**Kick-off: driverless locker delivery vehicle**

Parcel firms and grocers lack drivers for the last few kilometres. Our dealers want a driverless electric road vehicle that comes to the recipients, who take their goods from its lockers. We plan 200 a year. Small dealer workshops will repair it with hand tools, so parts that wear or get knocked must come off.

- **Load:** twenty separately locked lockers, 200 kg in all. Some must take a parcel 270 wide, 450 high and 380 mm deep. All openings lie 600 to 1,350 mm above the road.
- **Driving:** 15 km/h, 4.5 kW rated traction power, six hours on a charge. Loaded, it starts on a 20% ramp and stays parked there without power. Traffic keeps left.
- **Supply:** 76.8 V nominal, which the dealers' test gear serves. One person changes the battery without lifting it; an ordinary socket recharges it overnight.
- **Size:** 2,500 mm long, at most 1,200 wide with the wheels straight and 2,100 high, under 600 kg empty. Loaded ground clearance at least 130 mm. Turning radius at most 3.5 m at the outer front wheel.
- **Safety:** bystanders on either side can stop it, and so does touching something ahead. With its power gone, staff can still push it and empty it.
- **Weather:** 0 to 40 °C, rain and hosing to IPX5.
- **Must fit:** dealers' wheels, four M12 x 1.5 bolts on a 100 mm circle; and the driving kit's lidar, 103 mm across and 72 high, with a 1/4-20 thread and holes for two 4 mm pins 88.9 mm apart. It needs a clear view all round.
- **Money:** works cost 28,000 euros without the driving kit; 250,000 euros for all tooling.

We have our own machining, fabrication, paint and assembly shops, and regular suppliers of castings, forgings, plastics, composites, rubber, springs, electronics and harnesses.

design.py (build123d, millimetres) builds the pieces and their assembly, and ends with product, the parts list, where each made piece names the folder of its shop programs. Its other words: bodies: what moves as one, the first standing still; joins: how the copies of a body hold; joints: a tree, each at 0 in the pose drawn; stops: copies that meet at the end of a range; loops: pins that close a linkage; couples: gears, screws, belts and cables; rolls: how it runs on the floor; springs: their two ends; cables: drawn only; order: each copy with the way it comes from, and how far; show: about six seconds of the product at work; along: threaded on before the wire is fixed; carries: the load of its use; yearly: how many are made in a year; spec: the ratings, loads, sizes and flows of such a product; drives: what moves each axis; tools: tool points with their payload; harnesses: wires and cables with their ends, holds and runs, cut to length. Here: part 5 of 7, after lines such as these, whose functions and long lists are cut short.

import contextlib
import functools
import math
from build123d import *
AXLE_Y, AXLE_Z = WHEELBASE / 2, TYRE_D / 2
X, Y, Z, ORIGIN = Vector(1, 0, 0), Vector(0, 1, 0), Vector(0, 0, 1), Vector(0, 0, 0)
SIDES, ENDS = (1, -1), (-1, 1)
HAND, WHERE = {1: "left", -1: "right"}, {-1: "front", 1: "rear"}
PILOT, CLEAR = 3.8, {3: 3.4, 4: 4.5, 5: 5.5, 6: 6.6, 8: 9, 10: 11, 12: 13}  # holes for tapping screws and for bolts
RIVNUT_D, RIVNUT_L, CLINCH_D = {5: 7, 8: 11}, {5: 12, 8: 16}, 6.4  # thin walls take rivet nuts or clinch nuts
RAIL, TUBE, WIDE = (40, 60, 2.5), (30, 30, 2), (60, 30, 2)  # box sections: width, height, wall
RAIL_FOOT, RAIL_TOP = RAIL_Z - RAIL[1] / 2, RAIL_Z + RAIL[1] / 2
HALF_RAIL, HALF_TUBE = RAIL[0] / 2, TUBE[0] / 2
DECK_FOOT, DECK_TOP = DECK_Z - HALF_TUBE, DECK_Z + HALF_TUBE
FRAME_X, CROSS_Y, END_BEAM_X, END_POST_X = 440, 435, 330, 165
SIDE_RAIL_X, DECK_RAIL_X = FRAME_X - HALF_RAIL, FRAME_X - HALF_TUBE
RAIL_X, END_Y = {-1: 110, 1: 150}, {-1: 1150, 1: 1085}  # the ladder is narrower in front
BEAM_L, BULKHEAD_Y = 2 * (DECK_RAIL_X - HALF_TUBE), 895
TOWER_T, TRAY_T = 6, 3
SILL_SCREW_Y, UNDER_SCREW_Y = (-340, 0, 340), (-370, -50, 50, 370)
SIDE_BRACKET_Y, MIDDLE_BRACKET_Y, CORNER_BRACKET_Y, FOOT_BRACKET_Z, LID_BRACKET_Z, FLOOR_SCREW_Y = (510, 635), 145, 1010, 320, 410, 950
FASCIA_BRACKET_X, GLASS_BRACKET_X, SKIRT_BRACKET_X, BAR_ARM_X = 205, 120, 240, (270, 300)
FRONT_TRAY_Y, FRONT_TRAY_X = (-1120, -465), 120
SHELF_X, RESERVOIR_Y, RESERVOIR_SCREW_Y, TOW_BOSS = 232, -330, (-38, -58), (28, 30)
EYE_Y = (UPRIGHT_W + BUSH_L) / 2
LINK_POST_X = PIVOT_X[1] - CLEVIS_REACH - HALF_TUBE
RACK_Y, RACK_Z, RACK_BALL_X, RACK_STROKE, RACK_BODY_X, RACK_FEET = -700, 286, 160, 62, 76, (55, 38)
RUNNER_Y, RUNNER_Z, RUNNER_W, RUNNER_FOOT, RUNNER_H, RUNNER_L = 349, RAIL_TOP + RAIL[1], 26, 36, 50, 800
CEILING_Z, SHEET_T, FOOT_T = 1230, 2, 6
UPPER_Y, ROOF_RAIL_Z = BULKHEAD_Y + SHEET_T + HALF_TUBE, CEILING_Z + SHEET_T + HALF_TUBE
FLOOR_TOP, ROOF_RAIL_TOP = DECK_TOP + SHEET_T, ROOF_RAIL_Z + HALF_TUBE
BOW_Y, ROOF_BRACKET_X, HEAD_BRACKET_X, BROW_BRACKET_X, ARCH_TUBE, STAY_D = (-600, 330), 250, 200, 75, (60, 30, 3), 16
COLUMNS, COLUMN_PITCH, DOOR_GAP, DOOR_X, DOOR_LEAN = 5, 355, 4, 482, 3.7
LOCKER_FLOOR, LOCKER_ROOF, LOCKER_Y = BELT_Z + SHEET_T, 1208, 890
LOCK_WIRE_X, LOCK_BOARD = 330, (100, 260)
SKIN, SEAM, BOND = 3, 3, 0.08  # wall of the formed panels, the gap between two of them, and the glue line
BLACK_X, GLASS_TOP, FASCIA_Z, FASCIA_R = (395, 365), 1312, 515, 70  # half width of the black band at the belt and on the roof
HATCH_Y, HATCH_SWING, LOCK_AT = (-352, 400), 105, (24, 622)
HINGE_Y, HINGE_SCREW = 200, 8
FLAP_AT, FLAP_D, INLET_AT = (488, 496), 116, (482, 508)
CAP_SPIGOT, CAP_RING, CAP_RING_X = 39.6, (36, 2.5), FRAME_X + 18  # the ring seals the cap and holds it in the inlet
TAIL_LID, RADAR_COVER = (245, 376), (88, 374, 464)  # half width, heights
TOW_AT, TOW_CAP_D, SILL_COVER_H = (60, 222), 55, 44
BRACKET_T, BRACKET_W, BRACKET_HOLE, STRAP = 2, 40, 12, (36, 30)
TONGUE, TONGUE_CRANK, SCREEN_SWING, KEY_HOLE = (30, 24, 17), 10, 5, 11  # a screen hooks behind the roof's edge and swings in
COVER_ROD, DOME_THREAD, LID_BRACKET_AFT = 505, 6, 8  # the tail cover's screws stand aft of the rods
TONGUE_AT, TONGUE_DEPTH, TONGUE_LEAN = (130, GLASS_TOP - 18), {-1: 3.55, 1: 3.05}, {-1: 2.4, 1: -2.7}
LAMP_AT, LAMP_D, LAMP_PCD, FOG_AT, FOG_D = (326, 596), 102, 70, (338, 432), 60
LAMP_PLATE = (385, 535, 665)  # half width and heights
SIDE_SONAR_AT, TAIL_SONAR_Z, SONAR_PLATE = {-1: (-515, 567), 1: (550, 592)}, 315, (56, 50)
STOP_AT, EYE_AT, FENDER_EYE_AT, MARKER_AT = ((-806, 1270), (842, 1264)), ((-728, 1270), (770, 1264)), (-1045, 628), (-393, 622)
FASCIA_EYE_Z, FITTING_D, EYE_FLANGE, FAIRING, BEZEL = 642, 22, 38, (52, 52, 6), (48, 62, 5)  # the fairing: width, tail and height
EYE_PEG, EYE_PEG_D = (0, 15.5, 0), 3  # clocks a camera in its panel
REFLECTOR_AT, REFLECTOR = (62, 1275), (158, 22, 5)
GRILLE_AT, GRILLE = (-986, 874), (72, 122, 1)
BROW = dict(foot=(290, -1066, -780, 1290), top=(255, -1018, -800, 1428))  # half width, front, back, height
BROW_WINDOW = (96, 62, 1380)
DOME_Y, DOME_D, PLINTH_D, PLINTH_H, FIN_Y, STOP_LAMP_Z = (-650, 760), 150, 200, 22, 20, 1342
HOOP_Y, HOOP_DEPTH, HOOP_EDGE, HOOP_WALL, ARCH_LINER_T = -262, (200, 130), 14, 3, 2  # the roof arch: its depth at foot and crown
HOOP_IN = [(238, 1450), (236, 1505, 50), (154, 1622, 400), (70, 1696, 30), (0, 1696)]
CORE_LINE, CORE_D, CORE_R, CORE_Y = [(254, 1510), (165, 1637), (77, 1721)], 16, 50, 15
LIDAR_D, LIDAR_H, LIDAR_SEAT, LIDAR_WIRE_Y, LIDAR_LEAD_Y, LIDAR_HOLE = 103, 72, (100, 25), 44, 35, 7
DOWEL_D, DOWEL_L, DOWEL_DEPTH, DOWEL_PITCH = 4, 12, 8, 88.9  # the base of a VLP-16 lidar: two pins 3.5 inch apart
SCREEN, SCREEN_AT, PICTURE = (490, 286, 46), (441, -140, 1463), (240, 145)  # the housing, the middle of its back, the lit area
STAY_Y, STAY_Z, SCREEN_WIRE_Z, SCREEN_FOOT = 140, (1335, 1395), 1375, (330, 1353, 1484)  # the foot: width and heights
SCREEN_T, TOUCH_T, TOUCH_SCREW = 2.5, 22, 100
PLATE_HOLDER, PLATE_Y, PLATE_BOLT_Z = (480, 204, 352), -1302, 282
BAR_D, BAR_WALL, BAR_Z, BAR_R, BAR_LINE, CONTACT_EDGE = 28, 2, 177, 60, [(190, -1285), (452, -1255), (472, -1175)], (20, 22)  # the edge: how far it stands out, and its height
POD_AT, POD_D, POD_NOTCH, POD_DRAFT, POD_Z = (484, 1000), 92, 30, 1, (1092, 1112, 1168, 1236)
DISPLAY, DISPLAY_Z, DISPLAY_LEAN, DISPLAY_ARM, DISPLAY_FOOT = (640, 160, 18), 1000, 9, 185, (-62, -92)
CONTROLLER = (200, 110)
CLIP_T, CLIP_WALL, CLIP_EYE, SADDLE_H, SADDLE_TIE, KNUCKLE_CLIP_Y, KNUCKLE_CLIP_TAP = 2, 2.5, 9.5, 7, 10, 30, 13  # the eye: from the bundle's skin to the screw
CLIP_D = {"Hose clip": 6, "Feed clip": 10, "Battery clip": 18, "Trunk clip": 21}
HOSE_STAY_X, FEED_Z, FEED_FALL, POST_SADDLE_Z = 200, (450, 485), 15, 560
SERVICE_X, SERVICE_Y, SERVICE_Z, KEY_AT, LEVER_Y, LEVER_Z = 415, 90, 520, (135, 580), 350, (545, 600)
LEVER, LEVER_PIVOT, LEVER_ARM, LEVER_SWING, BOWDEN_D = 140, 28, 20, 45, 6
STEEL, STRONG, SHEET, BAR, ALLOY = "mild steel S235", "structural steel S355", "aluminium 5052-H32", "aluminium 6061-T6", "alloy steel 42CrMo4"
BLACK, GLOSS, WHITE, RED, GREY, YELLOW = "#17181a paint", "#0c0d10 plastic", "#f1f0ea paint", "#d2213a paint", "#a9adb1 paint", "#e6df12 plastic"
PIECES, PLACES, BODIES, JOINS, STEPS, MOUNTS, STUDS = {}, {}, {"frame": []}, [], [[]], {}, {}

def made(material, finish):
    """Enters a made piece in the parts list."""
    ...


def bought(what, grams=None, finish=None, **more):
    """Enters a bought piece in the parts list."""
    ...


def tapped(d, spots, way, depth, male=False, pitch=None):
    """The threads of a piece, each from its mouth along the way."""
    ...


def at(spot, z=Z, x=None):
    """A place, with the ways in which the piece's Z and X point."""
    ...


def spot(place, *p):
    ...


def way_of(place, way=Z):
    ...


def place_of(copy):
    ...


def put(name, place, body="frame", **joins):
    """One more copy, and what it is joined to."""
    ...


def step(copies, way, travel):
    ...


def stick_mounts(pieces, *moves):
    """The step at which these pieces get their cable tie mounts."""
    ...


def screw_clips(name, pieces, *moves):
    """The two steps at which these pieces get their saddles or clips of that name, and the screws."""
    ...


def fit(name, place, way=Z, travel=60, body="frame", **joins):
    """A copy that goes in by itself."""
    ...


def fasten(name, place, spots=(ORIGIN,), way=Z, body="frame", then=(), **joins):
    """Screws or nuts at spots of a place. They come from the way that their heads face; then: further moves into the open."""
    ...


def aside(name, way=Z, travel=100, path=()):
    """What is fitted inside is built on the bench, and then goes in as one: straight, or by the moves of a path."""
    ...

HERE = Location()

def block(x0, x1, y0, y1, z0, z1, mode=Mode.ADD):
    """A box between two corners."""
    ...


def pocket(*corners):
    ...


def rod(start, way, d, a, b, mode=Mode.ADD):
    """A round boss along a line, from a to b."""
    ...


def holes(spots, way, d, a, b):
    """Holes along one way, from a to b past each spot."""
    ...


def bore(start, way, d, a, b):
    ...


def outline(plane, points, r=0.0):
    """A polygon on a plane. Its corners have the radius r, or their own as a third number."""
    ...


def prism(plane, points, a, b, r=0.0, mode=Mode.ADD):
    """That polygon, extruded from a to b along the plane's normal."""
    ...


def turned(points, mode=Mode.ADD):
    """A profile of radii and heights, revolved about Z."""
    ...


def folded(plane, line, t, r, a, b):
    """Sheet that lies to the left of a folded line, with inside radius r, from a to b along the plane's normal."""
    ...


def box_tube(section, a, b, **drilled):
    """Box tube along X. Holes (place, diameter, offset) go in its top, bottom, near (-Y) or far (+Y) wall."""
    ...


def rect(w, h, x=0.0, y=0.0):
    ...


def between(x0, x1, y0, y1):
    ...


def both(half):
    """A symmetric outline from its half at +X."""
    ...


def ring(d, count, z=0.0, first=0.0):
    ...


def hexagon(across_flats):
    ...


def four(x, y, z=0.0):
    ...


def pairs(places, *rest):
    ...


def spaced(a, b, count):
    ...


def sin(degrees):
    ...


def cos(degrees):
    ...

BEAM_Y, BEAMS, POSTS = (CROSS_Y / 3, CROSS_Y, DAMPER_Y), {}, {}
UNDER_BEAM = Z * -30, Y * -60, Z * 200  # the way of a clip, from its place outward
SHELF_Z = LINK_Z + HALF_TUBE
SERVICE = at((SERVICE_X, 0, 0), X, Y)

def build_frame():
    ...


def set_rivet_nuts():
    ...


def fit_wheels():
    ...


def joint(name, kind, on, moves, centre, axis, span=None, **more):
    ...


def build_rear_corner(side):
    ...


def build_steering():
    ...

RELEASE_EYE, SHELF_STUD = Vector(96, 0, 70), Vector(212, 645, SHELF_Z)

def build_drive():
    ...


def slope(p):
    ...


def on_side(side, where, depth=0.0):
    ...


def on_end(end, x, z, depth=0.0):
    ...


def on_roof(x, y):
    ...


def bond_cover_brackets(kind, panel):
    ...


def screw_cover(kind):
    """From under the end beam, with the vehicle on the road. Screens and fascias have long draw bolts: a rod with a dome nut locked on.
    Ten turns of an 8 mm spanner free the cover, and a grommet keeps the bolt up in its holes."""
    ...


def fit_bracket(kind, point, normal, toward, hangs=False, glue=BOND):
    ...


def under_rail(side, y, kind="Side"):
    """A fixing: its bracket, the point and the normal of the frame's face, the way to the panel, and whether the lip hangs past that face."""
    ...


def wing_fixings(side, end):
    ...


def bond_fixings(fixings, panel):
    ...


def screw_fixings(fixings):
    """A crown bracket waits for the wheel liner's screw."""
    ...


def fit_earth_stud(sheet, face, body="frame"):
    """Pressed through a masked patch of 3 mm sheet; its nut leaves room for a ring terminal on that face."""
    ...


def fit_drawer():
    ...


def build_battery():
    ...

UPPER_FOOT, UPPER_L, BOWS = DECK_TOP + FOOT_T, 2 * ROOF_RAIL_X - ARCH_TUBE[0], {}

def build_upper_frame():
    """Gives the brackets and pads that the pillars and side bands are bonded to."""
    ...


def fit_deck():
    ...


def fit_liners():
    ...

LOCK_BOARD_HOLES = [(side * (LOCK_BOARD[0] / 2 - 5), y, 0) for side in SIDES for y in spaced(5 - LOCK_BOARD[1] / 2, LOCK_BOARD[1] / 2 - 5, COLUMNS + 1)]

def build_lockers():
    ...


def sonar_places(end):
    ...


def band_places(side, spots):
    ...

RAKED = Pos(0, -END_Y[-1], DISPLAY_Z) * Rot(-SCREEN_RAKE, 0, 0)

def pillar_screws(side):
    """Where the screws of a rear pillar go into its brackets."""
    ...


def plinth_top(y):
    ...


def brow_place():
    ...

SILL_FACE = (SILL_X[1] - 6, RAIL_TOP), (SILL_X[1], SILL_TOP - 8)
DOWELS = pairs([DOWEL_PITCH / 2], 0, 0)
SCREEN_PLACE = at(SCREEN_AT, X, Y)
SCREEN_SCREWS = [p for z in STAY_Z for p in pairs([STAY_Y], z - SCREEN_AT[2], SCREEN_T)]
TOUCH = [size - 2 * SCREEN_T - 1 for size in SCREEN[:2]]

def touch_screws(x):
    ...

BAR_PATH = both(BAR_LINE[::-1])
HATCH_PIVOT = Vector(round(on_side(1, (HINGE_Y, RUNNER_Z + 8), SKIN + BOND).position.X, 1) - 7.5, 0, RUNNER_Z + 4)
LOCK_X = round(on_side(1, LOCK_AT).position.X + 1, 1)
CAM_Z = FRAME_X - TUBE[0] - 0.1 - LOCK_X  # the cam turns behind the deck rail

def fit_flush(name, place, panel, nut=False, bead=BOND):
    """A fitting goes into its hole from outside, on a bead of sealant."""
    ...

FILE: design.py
def fit_roof():
    for end, head in zip(ENDS, ("Screen head", "Rear head")):
        for side in SIDES:  # a screen's head lies against these
            fit_bracket(head, (side * HEAD_BRACKET_X, end * UPPER_Y, ROOF_RAIL_TOP), Z, Y * end, True, 0.3)
    brackets = [fit_bracket("Roof", (side * ROOF_BRACKET_X, y + end * HALF_TUBE, ROOF_RAIL_Z), Y * end, Z) for end, y in zip(ENDS, BOW_Y) for side in SIDES]
    brackets += [fit_bracket("Nape", (side * ROOF_BRACKET_X, UPPER_Y + HALF_TUBE, ROOF_RAIL_Z), Y, Z) for side in SIDES]
    brow = [fit("Brow bracket", at((side * BROW_BRACKET_X, -UPPER_Y - HALF_TUBE, BROW["top"][3] - SKIN - BOND), -Y, Z), Z, 70) for side in SIDES]
    fasten("Panel screw", HERE, pairs([BROW_BRACKET_X], -UPPER_Y - HALF_TUBE - BRACKET_T, ROOF_RAIL_Z), -Y)
    with aside("front roof", Z, 250):
        front = fit("Front roof", HERE, glue=brackets[:2] + brow)
        FITTED["brow camera"] = fit_flush("Camera", brow_place(), front)
        fit("Camera window", brow_place(), way_of(brow_place()), glue=front)
        fit_flush("Satellite aerial", Pos(plinth_top(DOME_Y[0])), front, True)
    with aside("rear roof", Z, 250):
        rear = fit("Rear roof", HERE, glue=brackets[2:])
        fit_flush("Stop lamp", on_end(1, 0, STOP_LAMP_Z), rear)
        fit_flush("Satellite aerial", Pos(plinth_top(DOME_Y[1])), rear, True)
        fit_flush("Fin aerial", at(on_roof(0, FIN_Y), slope(on_roof(0, FIN_Y))), rear, True)
    hoop, crown = Pos(0, HOOP_Y, 0), CORE_LINE[-1][1] + CORE_D / 2
    with aside("arch core", Z, 260):
        seat = fit("Lidar seat", hoop * Pos(0, 0, crown))
        for end in ENDS:
            fit("Arch core", hoop * Pos(0, end * CORE_Y, 0), -Z, weld=seat)
        fasten("Dowel", hoop * Pos(0, 0, crown + LIDAR_SEAT[1] - DOWEL_DEPTH), DOWELS, press=seat)
    fasten("Cap screw M8x50", hoop, four(CORE_LINE[0][0], CORE_Y, ROOF_RAIL_Z - HALF_TUBE), -Z)
    shell = fit("Arch shell", hoop, Z, 300, glue=rear)
    fit("Lidar", hoop * Pos(0, 0, crown + LIDAR_SEAT[1]))
    fit("Lidar screw", hoop * at(Z * crown, -Z), -Z, 100)
    liner = fit("Arch liner", hoop, -Y, 220, glue=shell)
    fit("Arch cap", hoop * at(Z * (HOOP_IN[-1][1] - BOND - ARCH_LINER_T), -Z), -Z, snap=liner)


def fit_upper_sides(brackets):
    for side in SIDES:
        with aside(f"{HAND[side]} band", X * side, 200):
            band = fit(f"{HAND[side].title()} band", HERE, glue=brackets[0, side > 0])
            for end, button, eye in zip(ENDS, band_places(side, STOP_AT), band_places(side, EYE_AT)):
                FITTED["stop", side, end] = fit_flush("Stop switch", button, band, True)
                STEPS[-1][-2]["put"].append(put("Stop button", button * Pos(0, 0, BOND)))
                FITTED["camera", side, end] = fit_flush("Camera", eye, band)
            fit_flush("Side reflector", on_side(side, REFLECTOR_AT), band)
        for end in ENDS:
            with aside(f"{WHERE[end]} {HAND[side]} pillar", X * side, 200):
                pillar = fit(f"{WHERE[end].title()} {HAND[side]} pillar", HERE, glue=brackets[end, side > 0])
                if end < 0:
                    fit("Speaker grille", on_side(side, GRILLE_AT, -BOND), X * side, glue=pillar)
                    fit("Speaker", on_side(side, GRILLE_AT, SKIN + BOND), X * -side, glue=pillar)
                elif side > 0:
                    pod = fit("Sensor pod", Pos(*POD_AT), X, glue=pillar)
                    fit("Corner lidar", Pos(*POD_AT, POD_Z[1]) * Rot(0, POD_DRAFT, 0), X, 110, glue=pod)
        for place in pillar_screws(side):
            fasten("Trim screw", place, [Z * BOND])
    with aside("screen housing", X):
        housing = fit("Screen housing", SCREEN_PLACE)
        fit("Screen foot", Pos(0, SCREEN_AT[1], 0), -X, weld=housing)
        fasten("Screen grommet", SCREEN_PLACE, [Y * (SCREEN_WIRE_Z - SCREEN_AT[2])], snap=housing)
    fasten("Button screw M6x12", SCREEN_PLACE, SCREEN_SCREWS)
    step([panel := put("Touch panel", SCREEN_PLACE), put("Touch picture", SCREEN_PLACE, glue=panel)], X, 60)
    for side in SIDES:
        fasten("Button screw M4x10", SCREEN_PLACE, touch_screws(side * SCREEN[0] / 2), X * side)
    fit("Side notice", SCREEN_PLACE, X, glue=housing)


def fit_lower_sides():
    middle = [fixing for end in ENDS for fixing in (under_rail(-1, end * MIDDLE_BRACKET_Y), ("Sill", Vector(-SIDE_RAIL_X - HINGE_SCREW, end * HINGE_Y, RUNNER_Z), Z, -X, False))]
    for name, side, ends in (("Front left wing", 1, [-1]), ("Rear left wing", 1, [1]), ("Right side", -1, ENDS)):
        fixings = [fixing for end in ends for fixing in wing_fixings(side, end)] + middle * (side < 0)
        with aside(name.lower(), X * side, 150):
            panel = fit(name, HERE)
            bond_fixings(fixings, panel)
            for end in ends:
                FITTED["sonar", side, end] = fit_flush("Sonar", on_side(side, SIDE_SONAR_AT[end]), panel, bead=0.25)
                if end < 0:
                    FITTED["marker", side] = fit_flush("Side marker", on_side(side, MARKER_AT), panel, bead=0.3)
        screw_fixings(fixings)
    with aside("charge cap", X, 60):
        fit("Charge cap", HERE, body="charge cap")
        fit("Cap ring", at((CAP_RING_X, *INLET_AT), X), -X, 20, "charge cap")
    joint("charge cap", "slide", "frame", "charge cap", (FRAME_X + 20, *INLET_AT), X, [0, 60], loose=True)


def fit_hatch():
    hinges = []
    for end in ENDS:
        place = Pos(HATCH_PIVOT + Y * (end * HINGE_Y))
        hinges.append(step([put("Hinge base", place), put("Hinge leaf", place, "hatch")], X + Z * 0.2, 80))
        fasten("Button screw M5x12", HERE, [(SIDE_RAIL_X + s * HINGE_SCREW, end * HINGE_Y, RUNNER_Z + 3) for s in ENDS], then=[Z * 40, X * 120])
    with aside("hatch", path=[Z * -20, X * 150]):
        hatch, lock = fit("Battery hatch", HERE, body="hatch", glue=[leaf for _, leaf in hinges]), at((LOCK_X, *LOCK_AT), X, Y)
        unit = step([put("Lock barrel", lock, "hatch", glue=hatch), put("Lock core", lock, "hatch lock")], X, 90)  # bedded in sealant, which keeps it from turning
        fasten("Panel nut", lock, [Z * (-SKIN - 1.7)], -Z, "hatch")
        fit("Lock cam", lock, -X, 20, "hatch lock")
        fasten("Button screw M4x10", lock, [Z * (CAM_Z - TRAY_T)], -Z, "hatch lock")
    STEPS[-1][-1]["turn"] = {"at": [LOCK_X + CAM_Z, 0, DECK_FOOT], "axis": list(-Y), "angle": 1}
    joint("hatch", "hinge", "frame", "hatch", HATCH_PIVOT, Y, [0, HATCH_SWING], after={"hatch lock": 90}, holds_by=hinges[0])
    joint("hatch lock", "hinge", "hatch", "hatch lock", lock.position, X, [0, 90], holds_by=unit)


def fit_sills():
    for side in SIDES:
        fit("Sill", at(ORIGIN, Z, X * side), -Z + X * side)
        fasten("Button screw M5x12", HERE, [(side * SIDE_RAIL_X, y, RAIL_FOOT - SHEET_T) for y in SILL_SCREW_Y], -Z)
    low, high = (Vector(x, sum(HATCH_Y) / 2, z) for x, z in SILL_FACE)
    fit("Sill cover", at((low + high) / 2, Y.cross(high - low), Y) * Pos(0, 0, BOND), X, glue="Sill-1")


def fit_eye(place, panel, surround, bead=BOND):
    camera = fit_flush("Camera", place, panel, bead=bead)
    fit_flush(surround, place * Rot(0, 0, 180 * (way_of(place).X < -0.5)), panel, bead=0.06)
    return camera


def fit_covers(end):
    """Fascia and screen come off for service, each by two draw bolts; the tail cover comes off with its fascia, by two screws."""
    name, foot = WHERE[end].title(), "Screen foot" if end < 0 else "Rear foot"
    lid = [("Lid", Vector(side * (END_POST_X + HALF_TUBE), END_Y[1] + LID_BRACKET_AFT, LID_BRACKET_Z), X * side, Y, True) for side in SIDES if end > 0]
    tongues = [on_end(end, side * TONGUE_AT[0], TONGUE_AT[1], TONGUE_DEPTH[end]) for side in SIDES]
    with aside(f"{WHERE[end]} screen"):
        screen = fit(f"{name} screen", RAKED if end < 0 else HERE)
        fit(f"{name} screen seal", HERE, Y * end + Z, glue=screen)
        bond_cover_brackets(foot, screen)
        for place in tongues:
            fit("Screen tongue", place * Rot(-TONGUE_LEAN[end], 0, 0), -way_of(place), glue=screen)
        if end < 0:
            fit("Front notice", HERE, -Y, glue=screen)
    down = X.cross(way_of(tongues[0])).normalized() * -end
    STEPS[-1][-1] = {"put": [f"@{WHERE[end]} screen"], "turn": {"at": list(on_end(end, 0, GLASS_TOP).position), "axis": list(X * end), "angle": SCREEN_SWING}, "path": [list(down * 22), [0, end * 250, 0]]}
    screw_cover(foot)
    with aside(f"{WHERE[end]} fascia", Y * end, 200):
        panel = fit(f"{name} fascia", HERE)
        bond_cover_brackets(f"{name} fascia", panel)
        FITTED["fascia camera", end] = fit_eye(on_end(end, 0, FASCIA_EYE_Z), panel, "Camera bezel", 2 * BOND)
        if lid:
            straps = [fit("Cover strap", on_end(1, x, FASCIA_Z, SKIN + BOND), -Y, glue=panel) for x in (-FASCIA_BRACKET_X, 0, FASCIA_BRACKET_X)]
            bond_fixings(lid, fit("Tail cover", HERE, Y, glue=straps))
    screw_cover(f"{name} fascia")
    screw_fixings(lid)

def fit_bumper(end):
    """Four screws hold it. Behind the front one, which is unplugged through the fascia's opening, lie the fuse box and the auxiliary battery."""
    skirt, half, z = ("Nose", RADAR_COVER[0], sum(RADAR_COVER[1:]) / 2) if end < 0 else ("Tail", TAIL_LID[0], 450)
    corners = [under_rail(side, end * CORNER_BRACKET_Y) for side in SIDES]
    with aside(f"{WHERE[end]} bumper", Y * end, 420):
        panel = fit(f"{WHERE[end].title()} bumper", HERE)
        strap = lambda x, z, glue=BOND: fit("Cover strap", on_end(end, x, z, SKIN + glue), Y * -end, glue=panel)
        straps = [strap(side * half, z) for side in SIDES]
        bond_cover_brackets(skirt, panel)
        bond_fixings(corners, panel)
        FITTED["sonar", end] = [fit_flush("Sonar", place, panel) for place in sonar_places(end)]
        if end < 0:
            fit("Nose cover", HERE, -Y, glue=straps)
            stick_mounts([panel], Y * 200)
            for side in SIDES:
                fit("Fog lamp", at(on_end(-1, side * FOG_AT[0], FOG_AT[1]).position, -Y), -Y, glue=panel)
                FITTED["wing camera", side] = fit_eye(on_side(side, FENDER_EYE_AT), panel, "Camera fairing")
        else:
            for side in SIDES:
                fit(f"{HAND[side].title()} lamp corner", HERE, Y, glue=[strap(side * (half + x), FASCIA_Z, 0.26) for x in (20, 60)])
            plate = fit_flush("Sonar plate", on_end(1, 0, TAIL_SONAR_Z), panel)
            FITTED["sonar", end].append(fit_flush("Sonar", place_of(plate) * Pos(0, 0, SKIN), plate))
            fit("Tow cap", on_end(1, *TOW_AT), way_of(on_end(1, *TOW_AT)), snap=panel)
    screw_cover(skirt)
    screw_fixings(corners)


def fit_ends():
    for end in ENDS:
        fit_bumper(end)
        fit_covers(end)
    fit("Plate holder", at((0, PLATE_Y, sum(PLATE_HOLDER[1:]) / 2), Y), -Y)
    fasten("Button screw M6x12", HERE, pairs([END_POST_X], PLATE_Y, PLATE_BOLT_Z), -Y)
    with aside("contact bar", -Z, 40):
        level = Pos(0, 0, BAR_Z)
        bar = fit("Contact bar", level)
        for side in SIDES:
            fit("Bar arm", level * at(ORIGIN, Z * side, X * side), Y, weld=bar)
        for tip, bend in (BAR_PATH[:2], BAR_PATH[:-3:-1]):
            out = Vector(*tip) - Vector(*bend)
            fit("Bar plug", level * at(tip, out), out, 20, press=bar)
        fit("Contact edge", level, -Y, 150, glue=bar)
    fasten("Cap screw M8x20", HERE, pairs(BAR_ARM_X, -END_Y[-1], 2 * BAR_Z - RAIL_FOOT), -Z)


# ================================================================ lamps and sensors
FITTED, STEM = {}, tapped(FITTING_D, [Z * -3], -Z, 12, True, 1.5)
STOP_UNIT = "emergency stop switch M22 with guard ring, two normally closed contacts"
LAMP_UNIT = {-1: "round LED headlamp 12 V 18 W", 1: "round LED tail and turn lamp 12 V 6 W"}
TOUCH_UNIT = "sealed outdoor touch panel with locker terminal, PoE, bonded cover glass"
LAMP_SCREWS, STATUS_SCREW, INLET_SCREWS = ring(LAMP_PCD, 3, 0, 90), 135, ring(62, 2, 0, 90)


def lamp_plate_place(end):
    return at((0, end * (END_Y[end] + HALF_TUBE), LAMP_AT[1]), Y * end, X * -end)


def lamp_depth(end):
    return round(abs(on_end(end, *LAMP_AT).position.Y)) - END_Y[end] - HALF_TUBE - TRAY_T


@made(STEEL, BLACK)
def make_lamp_plate():
    half, low, high = LAMP_PLATE
    with BuildPart() as part:
        prism(Plane.XY, between(-half, half, low - LAMP_AT[1], high - LAMP_AT[1]), 0, TRAY_T, 20)
        holes([(side * LAMP_AT[0] + x, y, 0) for side in SIDES for x, y, _ in LAMP_SCREWS], Z, CLEAR[4], 0, TRAY_T)
        holes(pairs([LAMP_AT[0]], 0, 0) + [Y * -10], Z, 36, 0, TRAY_T)
        holes(pairs([STATUS_SCREW], -10, 0), Z, RIVNUT_D[5], 0, TRAY_T)
        holes(pairs([240], 0, 0), Z, 56, 0, TRAY_T)
    return part.part


def lamp(end):
    r, deep = LAMP_D / 2, lamp_depth(end)
    with BuildPart() as part:
        turned([(0, -8), (12, -8), (12, 0), (r - 8, 0), (r, 24), (r, deep + 3, 2), (r - 5, deep + 3), (r - 5, deep - 6), (0, deep - 6)])
        holes(LAMP_SCREWS, Z, 4, 0, 10)
    return part.part


def lens(r):
    with BuildPart() as part:
        turned([(0, -6), (r, -6), (r, 3), (0.6 * r, 10, r), (0, 10)])
    return part.part


@bought(LAMP_UNIT[-1], 420, "black plastic", threads=tapped(4, LAMP_SCREWS, Z, 10))
def make_headlamp():
    return lamp(-1)


@bought(LAMP_UNIT[-1], 60, "#f4f8ff plastic")
def make_headlamp_lens():
    return lens(LAMP_D / 2 - 5)


@bought(LAMP_UNIT[1], 220, "black plastic", threads=tapped(4, LAMP_SCREWS, Z, 10))
def make_tail_lamp():
    return lamp(1)


@bought(LAMP_UNIT[1], 60, "#e01818 plastic")
def make_tail_lamp_lens():
    return lens(LAMP_D / 2 - 5)


@bought("round LED turn lamp 60 mm, 12 V 3 W, bonded in", 70, "#8d9094 plastic")
def make_fog_lamp():
    r = FOG_D / 2
    with BuildPart() as part:
        turned([(0, -30), (r - 8, -30), (r, -22), (r, 4), (r - 5, 4), (r - 6, 0), (r - 16, 5, 20), (0, 5)])
    return part.part


def fitting(d, high, stem):
    """A flange on a stem that passes through the skin."""
    turned([(0, -stem), (FITTING_D / 2, -stem), (FITTING_D / 2, 0), (d / 2, 0), (d / 2, high, 0.9 * high), (0, high)])


@bought("ultrasonic parking sensor 12 V, bonded in", 18, "#d8d7d1 plastic")
def make_sonar():
    with BuildPart() as part:
        fitting(30, 2, 16)
        turned(between(7.5, 8.5, 1, 2), Mode.SUBTRACT)
    return part.part


@bought("sealed wide-angle GMSL camera 22 mm with locating peg, powered over coax, bonded in", 30, "black plastic")
def make_camera():
    with BuildPart() as part:
        fitting(EYE_FLANGE, 4, 24)
        rod(EYE_PEG, -Z, EYE_PEG_D, 0, SKIN)
        bore(ORIGIN, Z, 14, 3, 4)
    return part.part


@bought("moulded camera cover window, coated polycarbonate", 25, "#1f5a5a plastic")
def make_camera_window():
    with BuildPart() as part:
        prism(Plane.XY, rect(*BROW_WINDOW[:2]), 0, 7, 8)
        bore(ORIGIN, Z, 40, 0, 5)
    return part.part


@bought("round amber LED side marker 12 V 0.5 W, bonded in", 15, "#d98a2b plastic")
def make_side_marker():
    with BuildPart() as part:
        fitting(36, 6, 16)
    return part.part


@bought("self-adhesive reflector strip 158 x 22", 16, "#d9dadc plastic")
def make_side_reflector():
    with BuildPart() as part:
        with BuildSketch():
            SlotOverall(*REFLECTOR[:2])
        extrude(amount=REFLECTOR[2], taper=20)
    return part.part


@bought(STOP_UNIT, 90, "#f1f0ea plastic", threads=STEM)
def make_stop_switch():
    with BuildPart() as part:
        fitting(70, 7, 26)
        bore(ORIGIN, Z, 42, 2, 7)
    return part.part


@bought(STOP_UNIT, 10, "#e01818 plastic")
def make_stop_button():
    with BuildPart() as part:
        turned([(0, 2), (9, 2), (9, 6), (17, 6), (17, 12, 5), (0, 13)])
    return part.part


@bought("panel nut M22 x 1.5", 6, "black plastic", threads=tapped(FITTING_D, [ORIGIN], Z, 5, pitch=1.5))
def make_panel_nut():
    with BuildPart() as part:
        prism(Plane.XY, hexagon(27), 0, 5)
        bore(ORIGIN, Z, FITTING_D, 0, 5)
    return part.part


@bought("GNSS dome aerial 150 mm, M22 stem", 380, "#f1f0ea plastic", threads=STEM)
def make_satellite_aerial():
    with BuildPart() as part:
        turned([(0, -16), (FITTING_D / 2, -16), (FITTING_D / 2, 0), (DOME_D / 2, 0), (DOME_D / 2, 12, 6), (30, 30, 110), (0, 30)])
    return part.part


@bought("4G/5G fin aerial, M22 stem", 120, "black plastic", threads=STEM)
def make_fin_aerial():
    with BuildPart() as part:
        loft([outline(Plane.XY, rect(48, 120), 22), outline(Plane.XY.offset(58), rect(12, 36, 0, 38), 5)])
        rod(ORIGIN, Z, FITTING_D, -16, 0)
    return part.part


@bought("LED high stop lamp 12 V 3 W, self-adhesive", 90, "#c01414 plastic")
def make_stop_lamp():
    with BuildPart() as part:
        prism(Plane.XY, rect(275, 30), 0, 9, 14)
        rod(ORIGIN, Z, FITTING_D, -14, 0)
    return part.part


@bought("active speaker 66 mm, 12 V 5 W, with adhesive ring", 110, "black plastic")
def make_speaker():
    with BuildPart() as part:
        turned([(0, -28), (18, -28), (18, -16), (33, -4), (33, 0), (27, 0), (0, -8)])
    return part.part


@bought("16-channel spinning lidar, 103 x 72, PoE 8 W", 830, "#15171c paint", threads=tapped(6.35, [ORIGIN], Z, 9, pitch=1.27))
def make_lidar():
    r = LIDAR_D / 2
    with BuildPart() as part:
        turned([(0, 0), (r, 0), (r, 16), (r - 1.5, 17), (r - 2.5, 56), (r - 1, 57), (r - 1, LIDAR_H, 5), (0, LIDAR_H)])
        bore(ORIGIN, Z, 6.35, 0, 9)  # 1/4-20 UNC
        holes(DOWELS, Z, DOWEL_D + 0.1, 0, 5.5)
        bore(Y * LIDAR_LEAD_Y, Z, 16, 0, LIDAR_SOCKET)
    return part.part


@bought("socket head cap screw 1/4-20 UNC x 1 1/4", 10, "stainless steel", threads=tapped(6.35, [ORIGIN], -Z, 31.75, True, 1.27))
def make_lidar_screw():
    with BuildPart() as part:
        rod(ORIGIN, Z, 6.35, -31.75, 0)
        rod(ORIGIN, Z, 9.5, 0, 6.35)
        prism(Plane.XY, hexagon(4.76), 3, 6.35, mode=Mode.SUBTRACT)
    return part.part


@bought("short-range corner lidar 56 mm, PoE, on an adhesive pad", 190, "#5d7560 plastic")
def make_corner_lidar():
    with BuildPart() as part:
        turned([(0, 0), (28, 0), (28, 10), (27, 10), (27, 48), (28, 48), (28, 55), (0, 55)])
    return part.part


@bought(TOUCH_UNIT, 2400, "#2b2d31 plastic", threads=[thread for side in SIDES for thread in tapped(4, touch_screws(side * TOUCH[0] / 2), X * -side, 9)])
def make_touch_panel():
    with BuildPart() as part:
        prism(Plane.XY, rect(*TOUCH), SCREEN[2] - TOUCH_T, SCREEN[2], 3)
        for side in SIDES:
            holes(touch_screws(side * TOUCH[0] / 2), X * -side, 4, 0, 9)
        prism(Plane.XY, rect(*PICTURE, 0, 8), SCREEN[2] - 1, SCREEN[2], mode=Mode.SUBTRACT)
    return part.part


@bought(TOUCH_UNIT, 90, "#b9d2f5 plastic")
def make_touch_picture():
    with BuildPart() as part:
        prism(Plane.XY, rect(*PICTURE, 0, 8), SCREEN[2] - 1, SCREEN[2])
    return part.part


@bought("LED status text line 250 x 40, 12 V 3 W, RS-485", 180, "black plastic")
def make_status_display():
    with BuildPart() as part:
        prism(Plane.XY, rect(286, 40), 0, 3, 4)
        block(-125, 125, -20, 20, 3, 60)
        holes(pairs([STATUS_SCREW], 0, 0), Z, 5.2, 0, 3)
    return part.part


DISPLAY_SCREWS = four(DISPLAY[0] / 2 - 14, 22)


@bought("LED message display 640 x 160, 12 V 25 W, RS-485", 1500, "#202024 plastic", threads=tapped(4, DISPLAY_SCREWS, Z, 10))
def make_message_display():
    with BuildPart() as part:
        prism(Plane.XY, rect(*DISPLAY[:2]), 0, DISPLAY[2], 3)
        holes(DISPLAY_SCREWS, Z, 4, 0, 10)
    return part.part


def display_place(end):
    return at((0, end * (BULKHEAD_Y + SHEET_T + DISPLAY_ARM), DISPLAY_Z), (0, end * cos(DISPLAY_LEAN), sin(DISPLAY_LEAN)), X * -end)


@made(SHEET, "aluminium")
def make_display_arm():
    """A folded strip that stands off the bulkhead and leans with the display."""
    lean, half = DISPLAY_LEAN, 44
    top, low = (half * cos(lean), DISPLAY_ARM - half * sin(lean)), (-half * cos(lean), DISPLAY_ARM + half * sin(lean))
    with BuildPart() as part:
        folded(Plane.YZ, [top, low, (low[0], TRAY_T), (DISPLAY_FOOT[1] - 12, TRAY_T)], TRAY_T, TRAY_T, -20, 20)
        holes([(0, y * cos(lean), DISPLAY_ARM - y * sin(lean)) for _, y, _ in DISPLAY_SCREWS[:2]], Vector(0, sin(lean), cos(lean)), CLEAR[4], -TRAY_T, 0)
        holes([Y * y for y in DISPLAY_FOOT], Z, PILOT, 0, TRAY_T)
    return part.part


# ================================================================ boxes and boards
SHELF_TOP, TRAY_TOP = SHELF_Z + TRAY_T, RAIL_TOP + TRAY_T
UNITS = {  # size, the sheet that it is screwed to, and its place
    "Inverter": ((170, 140, 70), "Power shelf", Pos(110, 540, SHELF_TOP)),
    "Power box": ((170, 140, 70), "Power shelf", Pos(-110, 540, SHELF_TOP)),
    "Converter": ((170, 130, 70), "Power shelf", Pos(-110, 750, SHELF_TOP)),
    "Charger": ((170, 130, 70), "Power shelf", Pos(110, 750, SHELF_TOP)),
    "Fuse box": ((140, 110, 50), "Front tray", Pos(0, -900, TRAY_TOP)),
    "Brake unit": ((140, 100, 95), "Front tray", Pos(0, -545, TRAY_TOP)),
    "Computer": ((270, 170, 80), "Front floor", Pos(-175, -1035, FLOOR_TOP)),
    "Fan": ((92, 92, 38), "Front floor", Pos(140, -1074, FLOOR_TOP)),
    "Safety relay": ((90, 70, 45), "Front floor", Pos(305, -1082, FLOOR_TOP)),
    "Router": ((160, 100, 36), "Ceiling", Pos(-140, -740, CEILING_Z + SHEET_T)),
}
AUX, AUX_Y, UNIT_FLANGE = (151, 98, 96), -1040, 7
AUX_SCREWS = [Y * (s * (AUX[1] / 2 + 23)) for s in ENDS]
STANDOFF_D, STANDOFF_H, BOARD_T, CONTROLLER_AT = 4.2, 6, 1.6, (150, 850)
TIE_MOUNT_Z, LIDAR_SOCKET, EARTH_Y = 1080, 24, 56
SERIAL = ("+12V", "GND", "RS_A", "RS_B")
CONTROLLER_PLUGS = {  # the middle of each socket, and the nets of its pins
    "J1": (-84, -38, ("+12V", "GND")),
    "J2": (-68, -38, ("CANH", "CANL")),
    "J3": (-53, -38, ("STOP", "COIL")),
    "J4": (-34, -38, ("+12V", "GND", "SPEED1", "+12V", "GND", "SPEED2")),
    "J5": (-15, -38, ("+12V", "LAMP") * 2),
    "J6": (12, -38, ("+12V", "LAMP") * 2),
    "J7": (28, -38, ("+12V", "TURN1", "+12V", "TURN2")),
    "J8": (44, -38, SERIAL),
    "J9": (73, -38, tuple(net for k in range(5) for net in ("+12V", "GND", f"ECHO{k + 1}"))),
    "J10": (-76, 38, SERIAL),
    "J11": (-14, 38, SERIAL),
    "J12": (14, 38, ("+12V", "GND", "ECHO6", "+12V", "GND", "ECHO7")),
    "J13": (76, 38, ("+12V", "BRAKE")),
}
SOCKET_FUSES = {"J4": 1, "J5": 1, "J6": 4, "J7": 1, "J8": 1, "J9": 1, "J10": 3, "J11": 2, "J12": 1, "J13": 1}  # amps
CONTROLLER_NETS = {ref: tuple(f"{net}_{ref}" if net == "+12V" and ref in SOCKET_FUSES else net for net in nets) for ref, (_, _, nets) in CONTROLLER_PLUGS.items()}
LOCK_PLUGS = {"J1": (0, 10 - LOCK_BOARD[1] / 2, SERIAL)} | {
    f"J{2 + 2 * k + (side < 0)}": (side * (LOCK_BOARD[0] / 2 - 10), (k - COLUMNS // 2) * (LOCK_BOARD[1] - 10) / COLUMNS, tuple(net for cell in names for net in ("+12V", f"COIL{k + 1}{cell}", f"SHUT{k + 1}{cell}", "GND")))
    for k in range(COLUMNS) for side, names in zip(SIDES, ("L", "ABC"))
}
CONTROLLER_HOLES = [(x, s * (CONTROLLER[1] / 2 - 5), 0) for s in ENDS for x in spaced(5 - CONTROLLER[0] / 2, CONTROLLER[0] / 2 - 5, 3)]


def unit_screws(name):
    (length, width, _), _, _ = UNITS[name]
    return four(length / 2 + 8, width / 2 - 12, UNIT_FLANGE)


def unit_holes(sheet, place):
    """Screw holes for the boxes on a sheet."""
    for name, (_, on, where) in UNITS.items():
        if on == sheet:
            holes([spot(place.inverse() * where, p) for p in unit_screws(name)], -way_of(where), PILOT if sheet == "Ceiling" else RIVNUT_D[5], 0, 2 * UNIT_FLANGE)


def cased(name, fins=False):
    """A sealed box on a flange, with its sockets in the lid."""
    (length, width, high), _, _ = UNITS[name]
    with BuildPart() as part:
        prism(Plane.XY, rect(length, width), 0, high, 8)
        chamfer(part.edges().group_by(Axis.Z)[-1], 2)
        if fins:
            add([Solid.make_box(5, 8, high, Plane((x - 2.5, y, UNIT_FLANGE))) for x in range(15 - length // 2, length // 2 - 10, 10) for y in (-width / 2, width / 2 - 8)], mode=Mode.SUBTRACT)
        prism(Plane.XY, rect(length + 30, width), 0, UNIT_FLANGE, 5)
        holes(unit_screws(name), -Z, 5.2, 0, UNIT_FLANGE)
    return part.part


@bought("IP67 traction inverter 72 V, 70 A rated, 200 A peak, CAN, with resolver input, 12 V enable input, and a 12 V 4 A brake driver on a feed of its own, which drops at standstill once disabled, and at once without that feed", 3200, "aluminium")
def make_inverter():
    return cased("Inverter", True)


@bought("IP67 72 V power box: 125 A fuse, 12 V main contactor, precharge, 20 A branch fuses", 1900, "#e06a14 plastic")
def make_power_box():
    return cased("Power box")


@bought("IP67 isolated DC-DC converter 72 V to 13.8 V, 1100 W, with 12 V enable input", 2400, "aluminium")
def make_converter():
    return cased("Converter", True)


@bought("IP67 on-board charger 100-240 V to 87 V, 1.2 kW, fused, earthed case", 2800, "aluminium")
def make_charger():
    return cased("Charger", True)


@bought("IP67 12 V fuse box with key-switched 100 A main relay and low-battery cut-off: 90 A for each of two sources; 50, 25, 15, 10, 10 and 7.5 A out, and 3 A to the key", 750, "black plastic")
def make_fuse_box():
    return cased("Fuse box")


@bought("electric two-circuit brake master cylinder 12 V 200 W, CAN, with two inlets and a level input, which applies when its run input drops", 3600, "aluminium")
def make_brake_unit():
    return cased("Brake unit")


RESERVOIR_SCREWS, RESERVOIR_PORTS, LEVEL_SOCKET = [(0, y, -BRACKET_T) for y in RESERVOIR_SCREW_Y], [(-30, s * 9, -116) for s in ENDS], (-24, 0, -62)


@bought("remote two-chamber brake fluid reservoir 2 x 40 ml with float level switch, on a hanging bracket", 190, "#e9e6d8 plastic")
def make_brake_reservoir():
    """Hangs under the deck rail, behind the battery hatch. Its switch opens above the wall between the chambers."""
    with BuildPart() as part:
        turned([(0, -126), (23, -126, 4), (23, -70, 5), (15, -70), (15, -68), (18, -68), (18, -56, 2), (0, -56)])
        folded(Plane.YZ, [(-22, -110), (-22, 0), (RESERVOIR_SCREW_Y[1] - 9, 0)], BRACKET_T, BRACKET_T, -12, 12)
        for port in (*RESERVOIR_PORTS, LEVEL_SOCKET):
            rod(port, X, 10, 0, 14)
        holes(RESERVOIR_SCREWS, Z, 5.2, 0, BRACKET_T)
    return part.part


@bought("sealed two-channel safety relay 12 V with cross-short detection, contact edge input, two instant outputs and one delayed, each fused at 1 A, and a second delayed one at 5 A", 320, YELLOW)
def make_safety_relay():
    return cased("Safety relay")


@bought("IP55 filter fan 92 mm, 12 V 4 W, 100 m3/h, with finger guards", 220, "black plastic")
def make_fan():
    """Blows air from under the nose up past the computer; it leaves down both ends. 115 W warm it by 4 K."""
    (size, _, high), box = UNITS["Fan"][0], cased("Fan")
    with BuildPart() as part:
        add(box)
        for r in range(20, size // 2 - 6, 8):
            turned(between(r, r + 6, 0, high), Mode.SUBTRACT)
        for w, h in ((size - 6, 4), (4, size - 6)):
            prism(Plane.XY, rect(w, h), 0, high)
    return part.part


@bought("fanless driving computer 12 V 90 W with GMSL inputs, PoE switch, CAN, inertial unit and event recorder", 4200, "#30343a paint")
def make_computer():
    return cased("Computer", True)


@bought("4G/5G multi-SIM router with two-aerial GNSS receiver, PoE", 600, "#30343a paint")
def make_router():
    return cased("Router")


@bought("sealed lead-acid battery 12 V 14 Ah", 4200, "#3a3c40 plastic")
def make_auxiliary_battery():
    with BuildPart() as part:
        prism(Plane.XY, rect(*AUX[:2]), 0, AUX[2], 3)
        chamfer(part.edges().group_by(Axis.Z)[-1], 2)
    return part.part


@made(STEEL, BLACK)
def make_battery_strap():
    x, y = (size / 2 + 0.2 for size in AUX[:2])
    with BuildPart() as part:
        folded(Plane.YZ, both([(y + 30, 0), (y + 12, 0), (y, AUX[2])])[::-1], SHEET_T, SHEET_T, -20, 20)
        folded(Plane.XZ, both([(x, AUX[2] - 20), (x, AUX[2])])[::-1], SHEET_T, SHEET_T, -12, 12)
        holes(AUX_SCREWS, Z, CLEAR[5], 0, SHEET_T)
    return part.part


@made(STEEL, BLACK)
def make_front_tray():
    with BuildPart() as part:
        prism(Plane.XY, between(-FRONT_TRAY_X, FRONT_TRAY_X, *FRONT_TRAY_Y), 0, TRAY_T, 6)
        holes([(x, y + RACK_Y, 0) for x, y, _ in four(*RACK_FEET)], Z, CLEAR[8], 0, TRAY_T)
        holes([Y * AUX_Y + p for p in AUX_SCREWS], Z, RIVNUT_D[5], 0, TRAY_T)
        unit_holes("Front tray", Pos(0, 0, RAIL_TOP))
    return part.part


@made(STEEL, BLACK)
def make_power_shelf():
    neck, near, far = LINK_POST_X - HALF_TUBE - 4, CROSS_Y - 8, AXLE_Y + EYE_Y
    with BuildPart() as part:
        prism(Plane.XY, both([(SHELF_X, near), (SHELF_X, far - 30), (neck, far - 30), (neck, far + 8)]), 0, TRAY_T, 6)
        unit_holes("Power shelf", Pos(0, 0, SHELF_Z))
        bore(SHELF_STUD - Z * SHELF_Z, Z, 6, 0, TRAY_T)
    return part.part


@made(STEEL, BLACK)
def make_inlet_plate():
    with BuildPart() as part:
        prism(Plane.XY, [(CROSS_Y - 10 - INLET_AT[0], -42), (8, -42), (30, 0), (30, EARTH_Y + 14), (CROSS_Y - 10 - INLET_AT[0], EARTH_Y + 14)], 0, TRAY_T, 5)
        bore(Y * EARTH_Y, Z, 6, 0, TRAY_T)
        bore(ORIGIN, Z, 37, 0, TRAY_T)
        holes(INLET_SCREWS, Z, RIVNUT_D[5], 0, TRAY_T)
    return part.part


@bought("sealed charging inlet 250 V 16 A with interlock switch, which the plug's pilot pin opens; with leads", 110, "black plastic")
def make_charge_inlet():
    with BuildPart() as part:
        turned([(0, -24), (18, -24), (18, 0), (23, 0), (23, 26), (20.05, 26), (20.05, 9), (0, 9)])
        prism(Plane.XY, rect(18, 76), 0, 3, 6)
        holes(INLET_SCREWS, Z, 5.2, 0, 3)
    return part.part


@bought("self-adhesive cable tie mount 28 x 28", 2, "black plastic", material="PA6")
def make_tie_mount():
    with BuildPart() as part:
        prism(Plane.XY, rect(28, 28), 0, 1.5, 2)
        block(-4, 4, -6, 6, 1.5, 6)
        pocket(-4, 4, -3, 3, 1.5, 4)
    return part.part


@bought("screw-on cable tie saddle 22 x 16 for a 5 mm screw, weatherproof PA66", 2, "black plastic", material="PA6")
def make_tie_saddle():
    with BuildPart() as part:
        prism(Plane.XY, between(-8, SADDLE_TIE + 4, -8, 8), 0, SADDLE_H, 2)
        pocket(SADDLE_TIE - 2.5, SADDLE_TIE + 2.5, -8, 8, SADDLE_H - 4, SADDLE_H - 2)
        bore(ORIGIN, Z, 11, CLIP_T, SADDLE_H)
        bore(ORIGIN, Z, 5.2, 0, CLIP_T)
    return part.part


def clip_centre(name):
    """Where a P-clip holds its bundle, seen from its screw."""
    return Vector(0, CLIP_D[name] / 2 + CLIP_EYE, CLIP_D[name] / 2 + CLIP_WALL)


def p_clip(name):
    centre = clip_centre(name)
    with BuildPart() as part:
        prism(Plane.XY, [(-6, -6, 5), (6, -6, 5), (6, centre.Y), (-6, centre.Y)], 0, CLIP_T)
        rod(centre, X, 2 * centre.Z, -6, 6)
        bore(centre, X, CLIP_D[name], -6, 6)
        bore(ORIGIN, Z, 5.2, 0, CLIP_T)
    return part.part


@bought("rubber-lined stainless P-clip DIN 3016, 6 mm", 5, "stainless steel")
def make_hose_clip():
    return p_clip("Hose clip")


@bought("rubber-lined stainless P-clip DIN 3016, 10 mm", 7, "stainless steel")
def make_feed_clip():
    return p_clip("Feed clip")


@bought("rubber-lined stainless P-clip DIN 3016, 18 mm", 10, "stainless steel")
def make_battery_clip():
    return p_clip("Battery clip")


@bought("rubber-lined stainless P-clip DIN 3016, 21 mm", 11, "stainless steel")
def make_trunk_clip():
    return p_clip("Trunk clip")


@made(STRONG, BLACK)
def make_hose_stay():
    """Holds the brake's two feed hoses, so that they fall all the way."""
    with BuildPart() as part:
        box_tube(TUBE, 0, FEED_Z[1] + 30 - RAIL_TOP, top=[(z - RAIL_TOP, PILOT) for z in FEED_Z], bottom=[(10, 6)])  # with a drain
    return part.part


@bought("STANDOFF M3x6")
def make_standoff():
    with BuildPart() as part:
        turned(between(1.5, STANDOFF_D / 2, 0, STANDOFF_H))
    return part.part


def bare_board(size, screws):
    with BuildPart() as part:
        prism(Plane.XY, rect(*size), 0, BOARD_T)
        holes(screws, Z, 3.2, 0, BOARD_T)
    return part.part


@made("FR4", "green")
def make_controller_board():
    return bare_board(CONTROLLER, CONTROLLER_HOLES)


@made("FR4", "green")
def make_lock_board():
    return bare_board(LOCK_BOARD, LOCK_BOARD_HOLES)


def controller_place(end):
    return at((CONTROLLER_AT[0], end * (BULKHEAD_Y + STANDOFF_H), CONTROLLER_AT[1]), Y * end, X * -end)


def fit_board(name, place, screws, sheet):
    step([put("Standoff", place * Pos(x, y, -STANDOFF_H), press=sheet) for x, y, _ in screws], -way_of(place), 12)
    fit(name, place, way_of(place))
    fasten("Button screw M3x6", place * Pos(0, 0, BOARD_T), screws)


def fit_units(*names, way=Z, travel=300):
    for name in names:
        _, sheet, place = UNITS[name]
        if sheet != "Ceiling":
            fasten("Rivet nut M5", place * Pos(0, 0, -UNIT_FLANGE), unit_screws(name), crimp=f"{sheet}-1")
        fit(name, place, way, travel)
        fasten("Panel screw" if sheet == "Ceiling" else "Button screw M5x16", place, unit_screws(name))


def fit_low_electrics():
    fit_units("Inverter", "Power box", "Brake unit")
    fit_units("Converter", "Fuse box", way=-X, travel=600)
    fit_units("Charger", way=X, travel=600)
    fit_earth_stud("Power shelf-1", at(SHELF_STUD, -Z))
    fasten("Rivet nut M5", Pos(0, AUX_Y, TRAY_TOP), AUX_SCREWS, crimp="Front tray-1")
    fit("Auxiliary battery", Pos(0, AUX_Y, TRAY_TOP), Z, 450)
    fit("Battery strap", Pos(0, AUX_Y, TRAY_TOP), Z, 450)
    fasten("Button screw M5x12", Pos(0, AUX_Y, TRAY_TOP + SHEET_T), AUX_SCREWS)
    reservoir = Pos(DECK_RAIL_X, RESERVOIR_Y, DECK_FOOT)
    fit("Brake reservoir", reservoir, X)
    fasten("Panel screw", reservoir, RESERVOIR_SCREWS, -Z)
    inlet = at((FRAME_X + TRAY_T, *INLET_AT), X)
    fit_earth_stud("Inlet plate-1", inlet * at((0, EARTH_Y, -TRAY_T), -Z))
    fasten("Rivet nut M5", inlet, INLET_SCREWS, crimp="Inlet plate-1")
    fit("Charge inlet", inlet, X)
    fasten("Button screw M5x12", inlet * Pos(0, 0, 3), INLET_SCREWS)
    for end, name in ((-1, "Headlamp"), (1, "Tail lamp")):
        for side in SIDES:
            place = lamp_plate_place(end) * Pos(-end * side * LAMP_AT[0], 0, TRAY_T)
            step([put(name, place), put(f"{name} lens", place * Pos(0, 0, lamp_depth(end)))], Y * end, 40)
            fasten("Button screw M4x10", place * Pos(0, 0, -TRAY_T), LAMP_SCREWS, -Z)
    line = lamp_plate_place(-1) * Pos(0, -10, TRAY_T)
    fasten("Rivet nut M5", line, pairs([STATUS_SCREW], 0, 0), crimp="Lamp plate-1")
    fit("Status display", line, -Y)
    fasten("Button screw M5x12", line, pairs([STATUS_SCREW], 0, 3))
    screw_clips("Feed clip", ["Hose stay-1"], Y * 40, Z * 300)
    for name in ("Battery clip", "Trunk clip"):
        screw_clips(name, BEAMS.values(), *UNDER_BEAM)


def fit_high_electrics():
    stick_mounts(BOWS.values(), Z * 150)
    for end in ENDS:
        stick_mounts([f"{WHERE[end].title()} bulkhead-1"], Y * (end * 300))
    fit_units("Computer", "Router", "Fan")
    fit_units("Safety relay", way=-Y)
    for end in ENDS:
        for side in SIDES:
            arm = at((side * DISPLAY_SCREWS[-1][0], end * (BULKHEAD_Y + SHEET_T), DISPLAY_Z), Y * end, X * -end)
            fit("Display arm", arm, Y * end)
            fasten("Wafer screw", arm, [(0, y, -SHEET_T) for y in DISPLAY_FOOT], -Z)
        fit("Message display", display_place(end), Y * end)
        fasten("Button screw M4x10", display_place(end) * Pos(0, 0, -TRAY_T), DISPLAY_SCREWS, -Z)
    screw_clips("Hose clip", BEAMS.values(), *UNDER_BEAM)


# ================================================================ service panel behind the battery hatch
# The levers pull 6.5:1. Twenty bolts take 150 N, 280 with their cables' losses: 43 N by hand. The parking brake's yoke takes 267 N: 51 by hand.
# A pulled lever stays out on its detent, so that the vehicle can be pushed, and the hatch won't shut until it is back.
HAND_LEVER = "panel-mounted Bowden hand lever 6.5:1, 15 mm pull, with detents and cable"
KEY_SWITCH = "sealed key switch 22 mm, off-on, 12 V 5 A"
LEVER_SCREWS = [(-30, 0, 0), (LEVER_ARM + 22, 0, 0)]
LEVERS = dict(zip(("parking brake release", "locker release"), (Pos(LEVER_Y, z, TRAY_T) for z in LEVER_Z)))


@made(STEEL, BLACK)
def make_service_panel():
    with BuildPart() as part:
        prism(Plane.XY, between(SERVICE_Y, CROSS_Y - HALF_TUBE, SERVICE_Z, DECK_FOOT), 0, TRAY_T, 6)
        bore((*KEY_AT, 0), Z, FITTING_D + 0.2, 0, TRAY_T)
        for place in LEVERS.values():
            holes([spot(place, p) for p in LEVER_SCREWS], -Z, RIVNUT_D[5], 0, TRAY_T)
            bore(spot(place, LEVER_ARM, 0, 0), -Z, 12, 0, TRAY_T)
    return part.part


@bought(HAND_LEVER, 110, "zinc steel")
def make_lever_base():
    with BuildPart() as part:
        prism(Plane.XY, between(LEVER_SCREWS[0][0] - 9, LEVER_SCREWS[1][0] + 9, -13, 13), 0, TRAY_T, 4)
        for s in ENDS:
            prism(Plane.XZ, both([(18, TRAY_T), (9, LEVER_PIVOT + 9, 8)]), s * 8.1, s * 11)
        rod(Z * LEVER_PIVOT, Y, 6, -11, 11)
        rod(X * LEVER_ARM, -Z, 10, 0, 20)  # the cable's adjuster
        holes(LEVER_SCREWS, Z, 5.2, 0, TRAY_T)
    return part.part


@bought(HAND_LEVER, 70, "red plastic")
def make_release_lever():
    with BuildPart() as part:
        prism(Plane.XZ, between(-LEVER, LEVER_ARM + 5, LEVER_PIVOT - 6, LEVER_PIVOT + 6), -8, 8, 5)
        bore(Z * LEVER_PIVOT, Y, 6.1, -8, 8)
        bore(LEVER_SCREWS[0], Z, 11, 0, 2 * LEVER_PIVOT)
    return part.part


@bought(KEY_SWITCH, 60, "chrome", threads=tapped(FITTING_D, [ORIGIN], -Z, 16, True, 1.5))
def make_key_switch():
    with BuildPart() as part:
        fitting(30, 4, 40)
        bore(ORIGIN, Z, 12.1, -12, 4)
        bore(ORIGIN, Z, 16.1, -16.1, -11.9)
    return part.part


@bought(KEY_SWITCH, 15, "black plastic")
def make_switch_key():
    with BuildPart() as part:
        turned([(0, -16), (8, -16), (8, -12), (6, -12), (6, 5), (0, 5)])
        prism(Plane.YZ, both([(4, 5), (4, 10), (11, 12, 3), (11, 30, 6)]), -2, 2)
    return part.part


def fit_service_panel():
    for name, where in LEVERS.items():
        place = SERVICE * where
        fasten("Rivet nut M5", place, LEVER_SCREWS, crimp="Service panel-1")
        unit = step([put("Lever base", place), put("Release lever", place, name)], X, 60)
        fasten("Button screw M5x12", place * Pos(0, 0, TRAY_T), LEVER_SCREWS, then=[X * 40])
        joint(name, "hinge", "frame", name, spot(place, 0, 0, LEVER_PIVOT), Z, [0, LEVER_SWING], after={"hatch lock": 90, "hatch": HATCH_SWING}, holds_by=unit)
    place = SERVICE * Pos(*KEY_AT, TRAY_T)
    unit = step([put("Key switch", place), put("Switch key", place, "key")], X, 60)
    fasten("Panel nut", place, [Z * -TRAY_T], -Z, then=[X * -20])
    joint("key", "hinge", "frame", "key", place.position, X, [0, 90], holds_by=unit)


# ================================================================ order of assembly
def build():
    build_frame()
    set_rivet_nuts()
    build_drive()
    fit_drawer()
    fit_service_panel()
    fit_low_electrics()
    build_steering()
    for side in SIDES:
        build_rear_corner(side)
    upper = build_upper_frame()
    fit_high_electrics()
    fit_deck()
    fit_roof()
    build_lockers()
    fit_upper_sides(upper)
    fit_lower_sides()
    fit_ends()
    build_battery()
    fit_hatch()
    fit_liners()
    fit_sills()
    fit_wheels()


build()


# ================================================================ wiring
# 76.8 V, 60 A (200 A peak): battery, its manager and the dock feed the power box; its contactor feeds the inverter, its fuses the converter and charger.
# Every power plug under the deck is sealed and latched (IP67). Drawing the pack off its dock isolates this rail for service.
# 13.8 V, 80 A: converter and auxiliary battery feed the fuse box, each by a 90 A fuse. Full loads, 76 A in all, and their fuses: steering 33 (50),
# brake unit 17 (25), computer with fan 9 (15), controllers 7.5 and 4 (10 each, and one for each socket), safety relay with the parking brake 5.2 (7.5).
# The key switch, on a 3 A fuse of the auxiliary battery, wakes the pack, the converter and the fuse box's main relay by KEY; parked, none of them draws.
# Inlet, motor and battery case are bonded to the frame, the case through the dock's leading contact; the pack's manager watches the insulation.
# Traction motor, resolver and parking brake (12 V, 4 A): the inverter, each by a harness of its own. Steering and service brake have drives of their own (Bus);
# the brake's supply has its own 25 A plugs, and its drive reports the fluid level on CAN.
# Lamps, sonars, wheel speed sensors, displays: the controller of their end. Latches and door switches: the lock board. Cameras, lidars, touch panel, router, fan: the computer.
# The safety relay watches the contact edge and both contacts of the four stop switches. STOP feeds the contactor's coil; RUN holds the service brake off
# and, through the inlet's switch, enables the inverter and its brake driver as READY: a plug in the inlet, live or dead, keeps the vehicle parked.
# LATE enables the steering drive, and LATE2 feeds the parking brake's driver; both drop 1.5 s after the others, at standstill.
HARNESSES, STATIONS, PAIRS = [], {}, {}

PLUG_STANDS = {"JST XH": 10, "JST VH": 16, "Deutsch": 26, "Deutsch DTP": 34, "M12": 40, "M8": 30, "RJ45": 22, "SMA": 14, "M40": 90, "heavy-duty": 60, "ring": 11, "Micro-Fit": 8}
COLOURS = {"+": "red", "G": "black", "L": "yellow", "T": "green", "E": "white", "S": "blue", "C": "violet", "M": "grey", "B": "brown", "R": "pink", "K": "blue"}
COMPUTER_LID = UNITS["Computer"][2] * Pos(0, 0, UNITS["Computer"][0][2])
BUMPER_PLUGS = {side: Vector(side * END_POST_X, -END_Y[-1] - HALF_TUBE - 9, 470) for side in SIDES}  # on the front posts, in view once the fascia is off
CAMERA_PLUGS = {side: Vector(side * (END_POST_X + HALF_TUBE + 4.5), -END_Y[-1], 485) for side in SIDES}


def harness(name, after):
    HARNESSES.append({"name": name, "after": after, "ends": {}, "holds": {}, "runs": [], "wires": [], "cables": []})
    STATIONS.clear()


def station(kind, name, where, way, words):
    HARNESSES[-1][kind][name], STATIONS[name] = words, (Vector(where), Vector(way).normalized())
    return name


def socket(copy, by, where, out, **more):
    """An end on a bought unit, given in the unit's own coordinates."""
    where, out = spot(place_of(copy), where), way_of(place_of(copy), out)
    stands = max((length for family, length in PLUG_STANDS.items() if by.startswith(family)), default=0)
    name = f"{copy.rsplit('-', 1)[0].split()[-1].lower()}{len(HARNESSES[-1]['ends']) + 1}"
    return station("ends", name, where + out * stands, out, {"on": copy, "by": by, "at": list(where), "out": list(out), **more})


def on_lid(unit, by, x, y, out=Z, **more):
    return socket(f"{unit}-1", by, (x, y, UNITS[unit][0][2]), out, **more)


def controller(end, ref):
    where = spot(controller_place(end), *CONTROLLER_PLUGS[ref][:2], BOARD_T + PLUG_STANDS["JST VH" if ref == "J1" else "JST XH"])
    return station("ends", f"{WHERE[end]}_{ref}", where, Y * end, {"board": f"Controller board-{ENDS.index(end) + 1}", "ref": ref, "keyed": "colour and label"})


def lock_board(ref, out):
    where = Vector(*LOCK_PLUGS[ref][:2], LOCKER_ROOF + STANDOFF_H + 5) + out * 12
    return station("ends", f"locks_{ref}", where, out, {"board": "Lock board-1", "ref": ref, "out": list(out), "keyed": "length and label"})


def hold(where, along, **by):
    return station("holds", f"h{len(HARNESSES[-1]['holds']) + 1}", where, along, {"at": list(Vector(where)), "along": list(along), **by})


def on_mount(piece, point, normal, along, d):
    """A tie on a mount that is stuck to the piece."""
    mount = put("Tie mount", at(point, normal, along), next(body for body in BODIES if piece in BODIES[body]), glue=piece)
    MOUNTS[piece].append(mount)
    return hold(Vector(point) + normal * (6.5 + d / 2), along, tie=mount)


def screwed(name, piece, place):
    """A saddle or a clip, with its screw."""
    copy, (clips, screws) = put(name, place), MOUNTS[name, piece]
    clips.append(copy)
    screws.append(put("Panel screw", place * Pos(0, 0, CLIP_T)))
    return copy


def in_saddle(saddle, d):
    return hold(spot(place_of(saddle), SADDLE_TIE, 0, SADDLE_H + d / 2), way_of(place_of(saddle), X), tie=saddle)


def in_clip(clip):
    return hold(spot(place_of(clip), clip_centre(clip.rsplit("-", 1)[0])), way_of(place_of(clip), X), by=clip)


def under_beam(x, y, d, along=Y):
    return in_saddle(screwed("Tie saddle", BEAMS[y], at((x, y, DECK_FOOT), -Z, along)), d)


def beam_clip(name, x, y, side):
    """A P-clip under a beam, with its loop to that side of its screw."""
    return screwed(name, BEAMS[y], at((x, y, DECK_FOOT), -Z, Y * side))
